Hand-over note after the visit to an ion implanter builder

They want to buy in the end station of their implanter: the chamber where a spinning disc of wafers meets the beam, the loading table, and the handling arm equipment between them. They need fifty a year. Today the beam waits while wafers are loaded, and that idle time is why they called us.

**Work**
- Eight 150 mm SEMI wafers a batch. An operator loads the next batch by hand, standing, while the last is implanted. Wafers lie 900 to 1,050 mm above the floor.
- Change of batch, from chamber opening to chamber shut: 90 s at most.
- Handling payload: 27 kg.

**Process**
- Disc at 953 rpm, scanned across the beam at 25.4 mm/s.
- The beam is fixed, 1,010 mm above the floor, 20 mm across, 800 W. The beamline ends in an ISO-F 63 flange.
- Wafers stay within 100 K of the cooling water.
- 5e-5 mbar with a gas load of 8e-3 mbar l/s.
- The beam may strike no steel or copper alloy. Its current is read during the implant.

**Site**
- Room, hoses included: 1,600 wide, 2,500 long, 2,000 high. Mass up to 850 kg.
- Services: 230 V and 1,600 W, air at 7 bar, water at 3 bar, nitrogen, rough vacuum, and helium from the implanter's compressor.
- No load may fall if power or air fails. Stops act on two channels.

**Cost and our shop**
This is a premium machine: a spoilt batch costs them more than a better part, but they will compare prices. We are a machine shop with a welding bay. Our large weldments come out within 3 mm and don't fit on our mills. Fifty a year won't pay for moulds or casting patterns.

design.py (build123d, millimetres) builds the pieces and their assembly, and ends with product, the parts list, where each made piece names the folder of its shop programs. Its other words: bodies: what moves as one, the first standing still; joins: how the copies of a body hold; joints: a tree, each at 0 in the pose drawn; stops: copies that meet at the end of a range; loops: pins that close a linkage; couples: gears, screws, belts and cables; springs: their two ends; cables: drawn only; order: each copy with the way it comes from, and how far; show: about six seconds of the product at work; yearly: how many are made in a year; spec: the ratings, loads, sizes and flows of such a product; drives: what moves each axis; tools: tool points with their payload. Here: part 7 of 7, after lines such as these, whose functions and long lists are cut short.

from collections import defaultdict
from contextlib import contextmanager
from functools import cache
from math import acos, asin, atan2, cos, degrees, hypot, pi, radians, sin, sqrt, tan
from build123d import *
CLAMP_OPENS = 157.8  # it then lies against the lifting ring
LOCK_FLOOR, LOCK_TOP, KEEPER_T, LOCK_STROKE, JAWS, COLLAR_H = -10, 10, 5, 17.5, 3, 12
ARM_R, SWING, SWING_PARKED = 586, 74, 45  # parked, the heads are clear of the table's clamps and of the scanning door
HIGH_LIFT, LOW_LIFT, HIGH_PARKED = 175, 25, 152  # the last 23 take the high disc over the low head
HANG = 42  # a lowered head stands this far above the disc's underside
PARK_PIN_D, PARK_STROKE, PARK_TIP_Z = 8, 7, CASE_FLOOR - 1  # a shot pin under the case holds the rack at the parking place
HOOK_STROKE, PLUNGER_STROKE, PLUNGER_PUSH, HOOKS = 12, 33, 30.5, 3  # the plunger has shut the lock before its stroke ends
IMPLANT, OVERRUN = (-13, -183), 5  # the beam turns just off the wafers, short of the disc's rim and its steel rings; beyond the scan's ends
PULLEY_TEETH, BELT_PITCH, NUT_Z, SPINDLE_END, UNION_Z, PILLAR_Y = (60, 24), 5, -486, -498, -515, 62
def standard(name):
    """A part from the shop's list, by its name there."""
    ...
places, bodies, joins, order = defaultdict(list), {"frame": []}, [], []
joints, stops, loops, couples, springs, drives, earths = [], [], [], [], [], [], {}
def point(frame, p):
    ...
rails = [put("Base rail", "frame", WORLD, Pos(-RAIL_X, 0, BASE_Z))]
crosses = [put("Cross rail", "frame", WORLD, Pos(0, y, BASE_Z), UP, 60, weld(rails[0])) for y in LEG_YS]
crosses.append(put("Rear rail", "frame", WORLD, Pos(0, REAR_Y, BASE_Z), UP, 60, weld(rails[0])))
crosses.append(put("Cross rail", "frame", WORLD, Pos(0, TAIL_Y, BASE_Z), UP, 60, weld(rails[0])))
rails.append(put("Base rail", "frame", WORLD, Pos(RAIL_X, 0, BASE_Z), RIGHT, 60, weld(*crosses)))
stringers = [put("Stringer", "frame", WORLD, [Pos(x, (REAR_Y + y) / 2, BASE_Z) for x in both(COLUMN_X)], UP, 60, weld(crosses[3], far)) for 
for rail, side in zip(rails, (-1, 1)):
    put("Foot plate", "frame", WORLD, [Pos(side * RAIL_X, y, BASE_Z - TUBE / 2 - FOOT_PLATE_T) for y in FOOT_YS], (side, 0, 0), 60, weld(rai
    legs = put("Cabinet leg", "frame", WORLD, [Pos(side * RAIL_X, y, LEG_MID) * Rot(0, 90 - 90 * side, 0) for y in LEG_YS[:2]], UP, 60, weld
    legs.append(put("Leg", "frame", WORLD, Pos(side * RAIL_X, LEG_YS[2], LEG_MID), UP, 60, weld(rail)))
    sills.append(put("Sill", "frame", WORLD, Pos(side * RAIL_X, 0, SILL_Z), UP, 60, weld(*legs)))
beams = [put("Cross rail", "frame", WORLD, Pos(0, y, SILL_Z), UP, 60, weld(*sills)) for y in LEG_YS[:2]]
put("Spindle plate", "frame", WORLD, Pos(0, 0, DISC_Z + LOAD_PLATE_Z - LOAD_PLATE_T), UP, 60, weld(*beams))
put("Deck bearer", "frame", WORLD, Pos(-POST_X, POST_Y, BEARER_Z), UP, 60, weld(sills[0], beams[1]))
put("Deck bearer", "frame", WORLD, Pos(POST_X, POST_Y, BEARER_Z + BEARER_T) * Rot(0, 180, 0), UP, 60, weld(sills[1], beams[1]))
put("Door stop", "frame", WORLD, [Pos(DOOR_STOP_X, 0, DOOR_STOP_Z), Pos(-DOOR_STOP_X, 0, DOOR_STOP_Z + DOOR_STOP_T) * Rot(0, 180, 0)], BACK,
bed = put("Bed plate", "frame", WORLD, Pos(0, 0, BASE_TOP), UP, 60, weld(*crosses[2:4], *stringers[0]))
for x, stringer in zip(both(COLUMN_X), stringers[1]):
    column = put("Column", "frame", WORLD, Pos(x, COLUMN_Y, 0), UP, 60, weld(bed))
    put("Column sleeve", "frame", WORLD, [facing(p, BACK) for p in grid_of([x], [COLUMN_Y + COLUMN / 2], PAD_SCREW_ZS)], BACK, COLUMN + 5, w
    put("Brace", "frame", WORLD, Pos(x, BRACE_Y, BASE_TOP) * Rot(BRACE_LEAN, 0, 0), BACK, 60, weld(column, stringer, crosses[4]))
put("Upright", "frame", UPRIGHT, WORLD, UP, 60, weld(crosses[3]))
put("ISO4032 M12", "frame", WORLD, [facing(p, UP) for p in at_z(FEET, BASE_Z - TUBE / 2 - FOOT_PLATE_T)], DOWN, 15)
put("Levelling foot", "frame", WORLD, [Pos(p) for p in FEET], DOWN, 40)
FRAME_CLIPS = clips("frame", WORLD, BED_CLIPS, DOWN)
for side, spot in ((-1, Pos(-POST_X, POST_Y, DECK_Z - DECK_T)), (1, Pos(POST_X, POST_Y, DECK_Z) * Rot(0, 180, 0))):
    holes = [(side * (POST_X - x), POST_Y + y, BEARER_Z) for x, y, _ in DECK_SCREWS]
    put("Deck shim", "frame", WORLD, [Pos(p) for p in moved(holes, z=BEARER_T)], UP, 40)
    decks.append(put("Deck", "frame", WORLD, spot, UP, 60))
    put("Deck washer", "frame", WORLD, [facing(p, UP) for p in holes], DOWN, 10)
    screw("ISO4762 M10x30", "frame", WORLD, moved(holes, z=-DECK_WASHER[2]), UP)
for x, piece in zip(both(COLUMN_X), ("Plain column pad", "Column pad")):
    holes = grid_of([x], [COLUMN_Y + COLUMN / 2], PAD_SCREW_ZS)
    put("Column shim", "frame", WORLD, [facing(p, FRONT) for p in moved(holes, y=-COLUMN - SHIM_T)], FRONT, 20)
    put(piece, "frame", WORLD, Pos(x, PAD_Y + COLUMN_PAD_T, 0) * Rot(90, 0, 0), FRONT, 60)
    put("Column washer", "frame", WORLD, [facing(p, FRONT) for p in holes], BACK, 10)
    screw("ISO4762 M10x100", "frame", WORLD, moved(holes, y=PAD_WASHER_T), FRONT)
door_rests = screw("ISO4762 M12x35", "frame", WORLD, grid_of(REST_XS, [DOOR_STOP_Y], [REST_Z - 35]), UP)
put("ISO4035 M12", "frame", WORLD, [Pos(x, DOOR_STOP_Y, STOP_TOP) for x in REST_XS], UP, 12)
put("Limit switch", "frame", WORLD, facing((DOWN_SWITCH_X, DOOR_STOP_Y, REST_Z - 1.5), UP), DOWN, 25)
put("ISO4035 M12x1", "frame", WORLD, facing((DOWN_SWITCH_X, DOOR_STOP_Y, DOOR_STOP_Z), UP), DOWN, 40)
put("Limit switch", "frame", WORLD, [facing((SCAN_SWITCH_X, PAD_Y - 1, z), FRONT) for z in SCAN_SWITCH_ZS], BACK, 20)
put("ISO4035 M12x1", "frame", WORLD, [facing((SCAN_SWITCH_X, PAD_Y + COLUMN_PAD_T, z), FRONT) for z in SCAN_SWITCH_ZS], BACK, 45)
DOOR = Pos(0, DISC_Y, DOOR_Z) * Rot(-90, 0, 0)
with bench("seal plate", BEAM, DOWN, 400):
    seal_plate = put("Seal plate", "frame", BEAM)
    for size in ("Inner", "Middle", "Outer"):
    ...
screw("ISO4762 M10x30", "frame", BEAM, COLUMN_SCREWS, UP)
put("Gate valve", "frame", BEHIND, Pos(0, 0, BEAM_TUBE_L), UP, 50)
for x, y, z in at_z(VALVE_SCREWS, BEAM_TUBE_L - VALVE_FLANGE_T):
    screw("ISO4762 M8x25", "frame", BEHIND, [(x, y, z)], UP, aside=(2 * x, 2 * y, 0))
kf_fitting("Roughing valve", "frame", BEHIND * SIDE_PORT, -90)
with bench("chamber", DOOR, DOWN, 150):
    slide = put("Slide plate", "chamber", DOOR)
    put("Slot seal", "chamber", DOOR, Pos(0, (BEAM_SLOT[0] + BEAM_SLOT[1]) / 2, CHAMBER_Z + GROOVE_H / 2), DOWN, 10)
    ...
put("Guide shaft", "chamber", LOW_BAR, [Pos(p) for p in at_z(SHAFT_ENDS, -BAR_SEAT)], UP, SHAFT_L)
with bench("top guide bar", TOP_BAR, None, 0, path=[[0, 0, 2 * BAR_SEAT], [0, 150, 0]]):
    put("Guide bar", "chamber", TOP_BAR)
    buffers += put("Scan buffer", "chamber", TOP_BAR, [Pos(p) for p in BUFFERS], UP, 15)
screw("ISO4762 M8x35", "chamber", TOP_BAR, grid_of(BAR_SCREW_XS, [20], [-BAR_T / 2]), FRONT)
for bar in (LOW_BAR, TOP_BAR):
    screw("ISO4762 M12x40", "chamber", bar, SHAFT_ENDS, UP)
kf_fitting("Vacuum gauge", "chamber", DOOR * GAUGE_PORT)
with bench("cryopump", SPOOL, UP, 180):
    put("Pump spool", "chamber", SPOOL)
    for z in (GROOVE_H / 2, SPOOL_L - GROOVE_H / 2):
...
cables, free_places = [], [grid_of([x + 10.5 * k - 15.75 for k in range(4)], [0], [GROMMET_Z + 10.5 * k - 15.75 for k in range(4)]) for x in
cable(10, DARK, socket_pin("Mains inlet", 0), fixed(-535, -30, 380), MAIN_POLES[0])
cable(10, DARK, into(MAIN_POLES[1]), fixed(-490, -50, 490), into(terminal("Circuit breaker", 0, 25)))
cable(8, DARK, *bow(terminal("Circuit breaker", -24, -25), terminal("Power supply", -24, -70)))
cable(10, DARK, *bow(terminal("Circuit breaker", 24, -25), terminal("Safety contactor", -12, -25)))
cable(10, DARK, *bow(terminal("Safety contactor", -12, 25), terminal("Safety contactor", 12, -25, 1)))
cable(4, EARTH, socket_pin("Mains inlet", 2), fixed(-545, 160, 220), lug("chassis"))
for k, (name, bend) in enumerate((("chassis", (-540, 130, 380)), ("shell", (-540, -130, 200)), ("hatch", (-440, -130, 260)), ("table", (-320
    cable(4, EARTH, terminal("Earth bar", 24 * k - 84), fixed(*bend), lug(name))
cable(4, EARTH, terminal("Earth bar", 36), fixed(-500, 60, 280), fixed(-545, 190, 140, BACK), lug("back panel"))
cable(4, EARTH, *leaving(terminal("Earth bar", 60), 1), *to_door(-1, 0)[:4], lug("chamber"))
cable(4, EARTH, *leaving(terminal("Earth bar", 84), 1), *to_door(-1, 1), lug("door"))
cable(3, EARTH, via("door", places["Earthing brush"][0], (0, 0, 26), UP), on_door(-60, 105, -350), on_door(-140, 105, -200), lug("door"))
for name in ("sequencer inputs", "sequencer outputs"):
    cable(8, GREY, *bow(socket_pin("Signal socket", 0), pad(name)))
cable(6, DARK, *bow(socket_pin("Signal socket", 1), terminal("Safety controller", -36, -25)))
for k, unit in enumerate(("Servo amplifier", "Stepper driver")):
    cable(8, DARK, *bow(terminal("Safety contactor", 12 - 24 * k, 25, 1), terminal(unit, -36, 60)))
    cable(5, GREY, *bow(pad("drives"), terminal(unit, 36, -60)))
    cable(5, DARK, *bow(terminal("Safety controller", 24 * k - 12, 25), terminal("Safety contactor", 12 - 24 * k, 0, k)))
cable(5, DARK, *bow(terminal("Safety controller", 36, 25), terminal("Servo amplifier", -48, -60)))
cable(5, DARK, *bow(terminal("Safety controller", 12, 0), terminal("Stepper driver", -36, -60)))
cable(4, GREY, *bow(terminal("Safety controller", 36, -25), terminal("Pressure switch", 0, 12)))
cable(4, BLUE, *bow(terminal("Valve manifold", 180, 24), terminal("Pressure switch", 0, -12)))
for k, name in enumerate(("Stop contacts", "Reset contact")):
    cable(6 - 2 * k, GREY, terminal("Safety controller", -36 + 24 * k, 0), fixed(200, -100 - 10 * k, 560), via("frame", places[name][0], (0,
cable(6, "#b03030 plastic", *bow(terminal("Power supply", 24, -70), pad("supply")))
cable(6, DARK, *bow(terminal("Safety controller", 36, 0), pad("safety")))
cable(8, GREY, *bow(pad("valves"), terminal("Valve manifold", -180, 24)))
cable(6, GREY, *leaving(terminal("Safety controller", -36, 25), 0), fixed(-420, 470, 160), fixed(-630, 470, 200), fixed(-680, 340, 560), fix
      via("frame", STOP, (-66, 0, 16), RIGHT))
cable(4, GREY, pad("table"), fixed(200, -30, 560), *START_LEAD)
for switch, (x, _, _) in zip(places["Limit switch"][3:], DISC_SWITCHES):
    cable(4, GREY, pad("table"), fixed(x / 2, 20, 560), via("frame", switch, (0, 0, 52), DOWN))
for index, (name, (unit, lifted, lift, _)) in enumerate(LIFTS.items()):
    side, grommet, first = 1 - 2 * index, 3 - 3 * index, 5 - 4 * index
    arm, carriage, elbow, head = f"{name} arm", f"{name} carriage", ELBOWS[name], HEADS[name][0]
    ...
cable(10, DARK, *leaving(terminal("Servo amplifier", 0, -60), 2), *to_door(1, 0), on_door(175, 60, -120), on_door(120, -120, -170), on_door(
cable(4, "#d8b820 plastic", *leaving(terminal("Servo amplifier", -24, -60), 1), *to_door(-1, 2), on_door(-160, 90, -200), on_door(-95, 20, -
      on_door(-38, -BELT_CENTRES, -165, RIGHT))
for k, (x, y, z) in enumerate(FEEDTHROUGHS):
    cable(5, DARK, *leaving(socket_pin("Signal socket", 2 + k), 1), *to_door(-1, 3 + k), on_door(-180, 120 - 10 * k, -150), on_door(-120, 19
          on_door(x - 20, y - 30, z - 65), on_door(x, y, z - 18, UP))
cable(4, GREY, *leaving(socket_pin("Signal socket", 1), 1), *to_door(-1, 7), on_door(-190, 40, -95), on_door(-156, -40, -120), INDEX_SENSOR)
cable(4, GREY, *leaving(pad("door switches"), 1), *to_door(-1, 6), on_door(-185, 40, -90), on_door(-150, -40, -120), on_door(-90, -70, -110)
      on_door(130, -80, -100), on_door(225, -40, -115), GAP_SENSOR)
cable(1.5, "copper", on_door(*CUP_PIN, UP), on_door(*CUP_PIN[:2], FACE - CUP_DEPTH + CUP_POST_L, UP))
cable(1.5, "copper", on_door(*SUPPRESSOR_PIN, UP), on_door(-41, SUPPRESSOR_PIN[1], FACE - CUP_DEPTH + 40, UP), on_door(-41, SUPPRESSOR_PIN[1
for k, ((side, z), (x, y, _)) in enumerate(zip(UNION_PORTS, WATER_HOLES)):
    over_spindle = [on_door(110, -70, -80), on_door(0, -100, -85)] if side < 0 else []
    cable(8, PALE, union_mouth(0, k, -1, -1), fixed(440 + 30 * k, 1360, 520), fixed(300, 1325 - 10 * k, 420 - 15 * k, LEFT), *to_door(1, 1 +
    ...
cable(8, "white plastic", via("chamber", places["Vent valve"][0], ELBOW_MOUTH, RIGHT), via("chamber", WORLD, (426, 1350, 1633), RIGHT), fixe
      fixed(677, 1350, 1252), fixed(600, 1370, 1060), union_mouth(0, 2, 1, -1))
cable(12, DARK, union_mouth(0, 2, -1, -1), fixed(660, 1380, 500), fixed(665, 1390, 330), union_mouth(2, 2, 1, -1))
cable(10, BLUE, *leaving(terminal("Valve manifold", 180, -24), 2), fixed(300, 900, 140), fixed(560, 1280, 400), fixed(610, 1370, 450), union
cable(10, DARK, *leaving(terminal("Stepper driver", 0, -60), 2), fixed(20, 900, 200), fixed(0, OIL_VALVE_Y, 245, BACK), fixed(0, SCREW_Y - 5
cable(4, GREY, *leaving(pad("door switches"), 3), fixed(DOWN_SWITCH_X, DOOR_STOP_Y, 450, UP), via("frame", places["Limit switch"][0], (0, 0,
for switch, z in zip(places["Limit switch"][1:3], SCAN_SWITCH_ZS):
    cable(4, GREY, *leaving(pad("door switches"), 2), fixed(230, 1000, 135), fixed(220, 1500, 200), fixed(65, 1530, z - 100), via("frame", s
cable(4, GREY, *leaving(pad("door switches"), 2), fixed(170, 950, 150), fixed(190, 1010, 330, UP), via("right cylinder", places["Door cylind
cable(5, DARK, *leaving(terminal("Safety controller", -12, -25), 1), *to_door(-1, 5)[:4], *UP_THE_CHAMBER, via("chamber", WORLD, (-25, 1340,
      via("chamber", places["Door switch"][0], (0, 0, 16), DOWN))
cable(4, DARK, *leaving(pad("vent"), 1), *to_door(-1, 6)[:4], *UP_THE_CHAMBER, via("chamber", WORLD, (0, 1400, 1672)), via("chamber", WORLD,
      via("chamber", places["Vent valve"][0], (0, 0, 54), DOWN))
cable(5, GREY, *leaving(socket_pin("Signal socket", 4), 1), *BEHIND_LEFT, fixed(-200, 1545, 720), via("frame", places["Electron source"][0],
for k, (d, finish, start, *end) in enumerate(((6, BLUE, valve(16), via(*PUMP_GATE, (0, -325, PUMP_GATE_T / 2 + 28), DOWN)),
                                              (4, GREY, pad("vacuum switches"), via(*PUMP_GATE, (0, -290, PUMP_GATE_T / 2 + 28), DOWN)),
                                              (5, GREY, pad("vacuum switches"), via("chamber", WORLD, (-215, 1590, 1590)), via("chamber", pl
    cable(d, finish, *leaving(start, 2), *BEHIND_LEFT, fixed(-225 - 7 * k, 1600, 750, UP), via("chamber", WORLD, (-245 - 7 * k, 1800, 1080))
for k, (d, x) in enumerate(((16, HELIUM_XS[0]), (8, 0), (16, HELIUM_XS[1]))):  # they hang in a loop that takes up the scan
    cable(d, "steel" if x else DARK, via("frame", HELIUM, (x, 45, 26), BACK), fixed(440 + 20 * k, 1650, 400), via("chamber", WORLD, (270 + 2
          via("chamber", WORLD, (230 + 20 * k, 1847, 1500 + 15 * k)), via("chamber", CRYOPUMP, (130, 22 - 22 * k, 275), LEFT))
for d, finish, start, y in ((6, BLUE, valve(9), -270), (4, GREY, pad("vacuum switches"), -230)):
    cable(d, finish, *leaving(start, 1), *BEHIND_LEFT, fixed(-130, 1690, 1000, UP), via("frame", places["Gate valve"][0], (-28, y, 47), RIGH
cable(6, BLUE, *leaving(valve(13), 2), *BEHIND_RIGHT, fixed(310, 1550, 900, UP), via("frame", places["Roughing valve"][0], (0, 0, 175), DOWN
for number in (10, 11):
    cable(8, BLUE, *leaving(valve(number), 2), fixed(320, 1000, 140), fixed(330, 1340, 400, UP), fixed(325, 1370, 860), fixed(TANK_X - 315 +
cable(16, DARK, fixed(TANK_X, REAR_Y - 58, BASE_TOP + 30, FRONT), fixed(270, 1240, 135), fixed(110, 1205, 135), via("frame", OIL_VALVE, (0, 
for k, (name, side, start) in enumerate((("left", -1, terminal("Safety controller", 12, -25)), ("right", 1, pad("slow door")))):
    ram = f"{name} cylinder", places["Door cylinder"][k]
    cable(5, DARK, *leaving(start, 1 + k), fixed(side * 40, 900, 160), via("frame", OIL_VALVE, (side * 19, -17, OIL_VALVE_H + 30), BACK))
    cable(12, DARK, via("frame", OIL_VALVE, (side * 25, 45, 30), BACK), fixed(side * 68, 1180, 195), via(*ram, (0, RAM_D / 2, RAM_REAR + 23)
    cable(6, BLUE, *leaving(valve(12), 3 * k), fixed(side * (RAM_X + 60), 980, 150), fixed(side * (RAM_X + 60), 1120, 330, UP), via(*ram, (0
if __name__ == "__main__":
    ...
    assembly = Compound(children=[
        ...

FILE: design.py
        *[at * standard("ISO4762 M10x30 stainless with locking patch") for at in places["Cap screw M10x30"]],  # Cap screw M10x30
        *[at * standard("ISO4762 M10x35 stainless with locking patch") for at in places["Cap screw M10x35"]],  # Cap screw M10x35
        *[at * standard("ISO4762 M12x35 stainless with locking patch") for at in places["Cap screw M12x35"]],  # Cap screw M12x35
        *[at * standard("ISO4762 M12x40 stainless with locking patch") for at in places["Cap screw M12x40"]],  # Cap screw M12x40
        *[at * standard("ISO4762 M4x10 stainless with locking patch") for at in places["Cap screw M4x10"]],  # Cap screw M4x10
        *[at * standard("ISO4762 M4x12 stainless with locking patch") for at in places["Cap screw M4x12"]],  # Cap screw M4x12
        *[at * standard("ISO4762 M4x16 stainless with locking patch") for at in places["Cap screw M4x16"]],  # Cap screw M4x16
        *[at * standard("ISO4762 M4x20 stainless with locking patch") for at in places["Cap screw M4x20"]],  # Cap screw M4x20
        *[at * standard("ISO4762 M5x16 stainless with locking patch") for at in places["Cap screw M5x16"]],  # Cap screw M5x16
        *[at * standard("ISO4762 M5x20 stainless with locking patch") for at in places["Cap screw M5x20"]],  # Cap screw M5x20
        *[at * standard("ISO4762 M5x30 stainless with locking patch") for at in places["Cap screw M5x30"]],  # Cap screw M5x30
        *[at * standard("ISO4762 M5x60 stainless with locking patch") for at in places["Cap screw M5x60"]],  # Cap screw M5x60
        *[at * standard("ISO4762 M6x16 stainless with locking patch") for at in places["Cap screw M6x16"]],  # Cap screw M6x16
        *[at * standard("ISO4762 M6x25 stainless with locking patch") for at in places["Cap screw M6x25"]],  # Cap screw M6x25
        *[at * standard("ISO4762 M6x30 stainless with locking patch") for at in places["Cap screw M6x30"]],  # Cap screw M6x30
        *[at * standard("ISO4762 M6x60 stainless with locking patch") for at in places["Cap screw M6x60"]],  # Cap screw M6x60
        *[at * standard("ISO4762 M8x20 stainless with locking patch") for at in places["Cap screw M8x20"]],  # Cap screw M8x20
        *[at * standard("ISO4762 M8x25 stainless with locking patch") for at in places["Cap screw M8x25"]],  # Cap screw M8x25
        *[at * standard("ISO4762 M8x30 stainless with locking patch") for at in places["Cap screw M8x30"]],  # Cap screw M8x30
        *[at * standard("ISO4762 M8x35 stainless with locking patch") for at in places["Cap screw M8x35"]],  # Cap screw M8x35
        *[at * standard("ISO4762 M8x70 stainless with locking patch") for at in places["Cap screw M8x70"]],  # Cap screw M8x70
        *[at * standard("ISO4762 M8x80 stainless with locking patch") for at in places["Cap screw M8x80"]],  # Cap screw M8x80
        *[at * standard("STUD M5x10") for at in places["Clinch stud M5x10"]],  # Clinch stud M5x10
        *[at * standard("CLINCH M5") for at in places["Clinch nut M5"]],  # Clinch nut M5
        *[at * standard("ISO10642 M3x8 stainless with locking patch") for at in places["Countersunk screw M3x8"]],  # Countersunk screw M3x8
        *[at * standard("ISO10642 M4x30 stainless with locking patch") for at in places["Countersunk screw M4x30"]],  # Countersunk screw M4x30
        *[at * standard("ISO10642 M5x16 stainless with locking patch") for at in places["Countersunk screw M5x16"]],  # Countersunk screw M5x16
        *[at * standard("ISO10642 M5x50 stainless with locking patch") for at in places["Countersunk screw M5x50"]],  # Countersunk screw M5x50
        *[at * standard("ISO10642 M6x30 stainless with locking patch") for at in places["Countersunk screw M6x30"]],  # Countersunk screw M6x30
        *[at * standard("ISO2338 10x70") for at in places["Dowel 10x70"]],  # Dowel 10x70
        *[at * standard("ISO2338 12x35") for at in places["Dowel 12x35"]],  # Dowel 12x35
        *[at * standard("ISO2338 4x16") for at in places["Dowel 4x16"]],  # Dowel 4x16
        *[at * standard("ISO2338 3x10") for at in places["Dowel 3x10"]],  # Dowel 3x10
        *[at * standard("ISO2338 6x20") for at in places["Dowel 6x20"]],  # Dowel 6x20
        *[at * standard("ISO2338 8x20") for at in places["Dowel 8x20"]],  # Dowel 8x20
        *[at * standard("ISO7040 M8 stainless") for at in places["Insert nut M8"]],  # Insert nut M8
        *[at * standard("MAGNET 12x3") for at in places["Magnet 12x3"]],  # Magnet 12x3
        *[at * standard("ISO4032 M12 stainless") for at in places["Nut M12"]],  # Nut M12
        *[at * standard("ISO4032 M5 stainless") for at in places["Nut M5"]],  # Nut M5
        *[at * standard("ISO4032 M8 stainless") for at in places["Nut M8"]],  # Nut M8
        *[at * standard("ORING 112x3") for at in places["O-ring 112x3"]],  # O-ring 112x3
        *[at * standard("ORING 106x3") for at in places["O-ring 106x3"]],  # O-ring 106x3
        *[at * standard("ORING 10x2") for at in places["O-ring 10x2"]],  # O-ring 10x2
        *[at * standard("ORING 20x2") for at in places["O-ring 20x2"]],  # O-ring 20x2
        *[at * standard("ORING 205x3") for at in places["O-ring 205x3"]],  # O-ring 205x3
        *[at * standard("ORING 35x3") for at in places["O-ring 35x3"]],  # O-ring 35x3
        *[at * standard("ORING 40x3") for at in places["O-ring 40x3"]],  # O-ring 40x3
        *[at * standard("ORING 42x5") for at in places["O-ring 42x5"]],  # O-ring 42x5
        *[at * standard("ORING 42.5x1.5") for at in places["O-ring 42.5x1.5"]],  # O-ring 42.5x1.5
        *[at * standard("ORING 50x3") for at in places["O-ring 50x3"]],  # O-ring 50x3
        *[at * standard("ORING 56x3") for at in places["O-ring 56x3"]],  # O-ring 56x3
        *[at * standard("ORING 65x3") for at in places["O-ring 65x3"]],  # O-ring 65x3
        *[at * standard("ORING 6x2") for at in places["O-ring 6x2"]],  # O-ring 6x2
        *[at * standard("ORING 76x3") for at in places["O-ring 76x3"]],  # O-ring 76x3
        *[at * standard("ORING 75x3") for at in places["O-ring 75x3"]],  # O-ring 75x3
        *[at * standard("ORING 80x3") for at in places["O-ring 80x3"]],  # O-ring 80x3
        *[at * standard("ORING 91x3") for at in places["O-ring 91x3"]],  # O-ring 91x3
        *[at * standard("ORING 97x1.5") for at in places["O-ring 97x1.5"]],  # O-ring 97x1.5
        *[at * standard("ISO4026 M5x10 stainless with locking patch") for at in places["Set screw M5x10"]],  # Set screw M5x10
        *[at * standard("ISO4026 M6x6 stainless with locking patch") for at in places["Set screw M6x6"]],  # Set screw M6x6
        *[at * standard("ISO4026 M6x8 stainless with locking patch") for at in places["Set screw M6x8"]],  # Set screw M6x8
        *[at * standard("ISO4026 M8x12 stainless with locking patch") for at in places["Set screw M8x12"]],  # Set screw M8x12
        *[at * standard("ISO4026 M8x8 stainless with locking patch") for at in places["Set screw M8x8"]],  # Set screw M8x8
        *[at * standard("ISO4035 M12 stainless") for at in places["Thin nut M12"]],  # Thin nut M12
        *[at * standard("ISO4035 M12x1 stainless") for at in places["Thin nut M12x1"]],  # Thin nut M12x1
        *[at * standard("ROD M8x373 stainless") for at in places["Tie rod M8x373"]],  # Tie rod M8x373
        *[at * standard("ISO7089 M8") for at in places["Washer M8"]],  # Washer M8
        *[at * standard("ISO7089 M16") for at in places["Washer M16"]],  # Washer M16
        *[at * standard("DIN137 M5 stainless") for at in places["Wave washer M5"]],  # Wave washer M5
    ])

product = {
    "name": "Ion implanter end station with two-arm disc exchanger",
    "yearly": 50,
    "pieces": pieces,
    "bodies": bodies,
    "joins": joins,
    "joints": joints,
    "stops": stops,
    "loops": loops,
    "couples": couples,
    "springs": springs,
    "drives": drives,
    "tools": [{"on": base, "at": point(head, (0, 0, -HANG / 2)), "payload_kg": 27} for head, base in HEADS.values()],
    "cables": cables,
    "order": order,
    "show": [
        {"move": PARKED, "seconds": 0.3},
        {"move": {"high park pin": PARK_STROKE, "low park pin": PARK_STROKE}, "seconds": 0.1},
        {"move": {"spin": 720, "scan": IMPLANT[1], "door": 0, "table disc clamp 3": CLAMP_OPENS}, "seconds": 0.6},
        {"move": {"spin": 1440, "scan": IMPLANT[0], "door": 0, "table disc clamp 3": 0}, "seconds": 0.6},
        {"move": {"scan": 0, "high park pin": 0, "low park pin": 0}, "seconds": 0.1},
        {"move": {"high swing": 0, "low swing": 0}, "seconds": 0.3},
        {"move": DOOR_DOWN, "seconds": 0.8},
        {"move": {"high swing": SWING}, "seconds": 0.5},
        {"move": {"high lift": -HIGH_PARKED, "low lift": -LOW_LIFT}, "seconds": 0.4},
        {"move": {"high hooks": HOOK_STROKE, "low hooks": HOOK_STROKE, "door lock": LOCK_STROKE, "table lock": LOCK_STROKE}, "seconds": 0.2},
        {"move": {"high lift": HIGH_LIFT - HIGH_PARKED, "low lift": 0, "chamber disc.slide": HIGH_LIFT, "table disc.slide": LOW_LIFT}, "seconds": 0.5},
        {"move": {"high swing": 0, "low swing": -SWING, "chamber disc.turn": -SWING, "table disc.turn": -SWING}, "seconds": 1.1},
        {"move": {"high lift": -HIGH_PARKED, "low lift": -LOW_LIFT, "chamber disc.slide": 0, "table disc.slide": 0}, "seconds": 0.5},
        {"move": {"high plunger": PLUNGER_PUSH, "low plunger": PLUNGER_PUSH, "high hooks": 0, "low hooks": 0, "door lock": 0, "table lock": 0}, "seconds": 0.2},
        {"move": {"high plunger": 0, "low plunger": 0, "high lift": 0, "low lift": 0}, "seconds": 0.4},
    ],
    "spec": {"grams": 650000,
             "volts": 230, "watts": 1600,
             "flows": [{"of": "water", "bar": 3, "bore": 4, "in": point(DOOR, (0, 0, UNION_Z + 10)), "out": point(DOOR, (5.6, 0, SPINDLE_END + 30))}]},
}
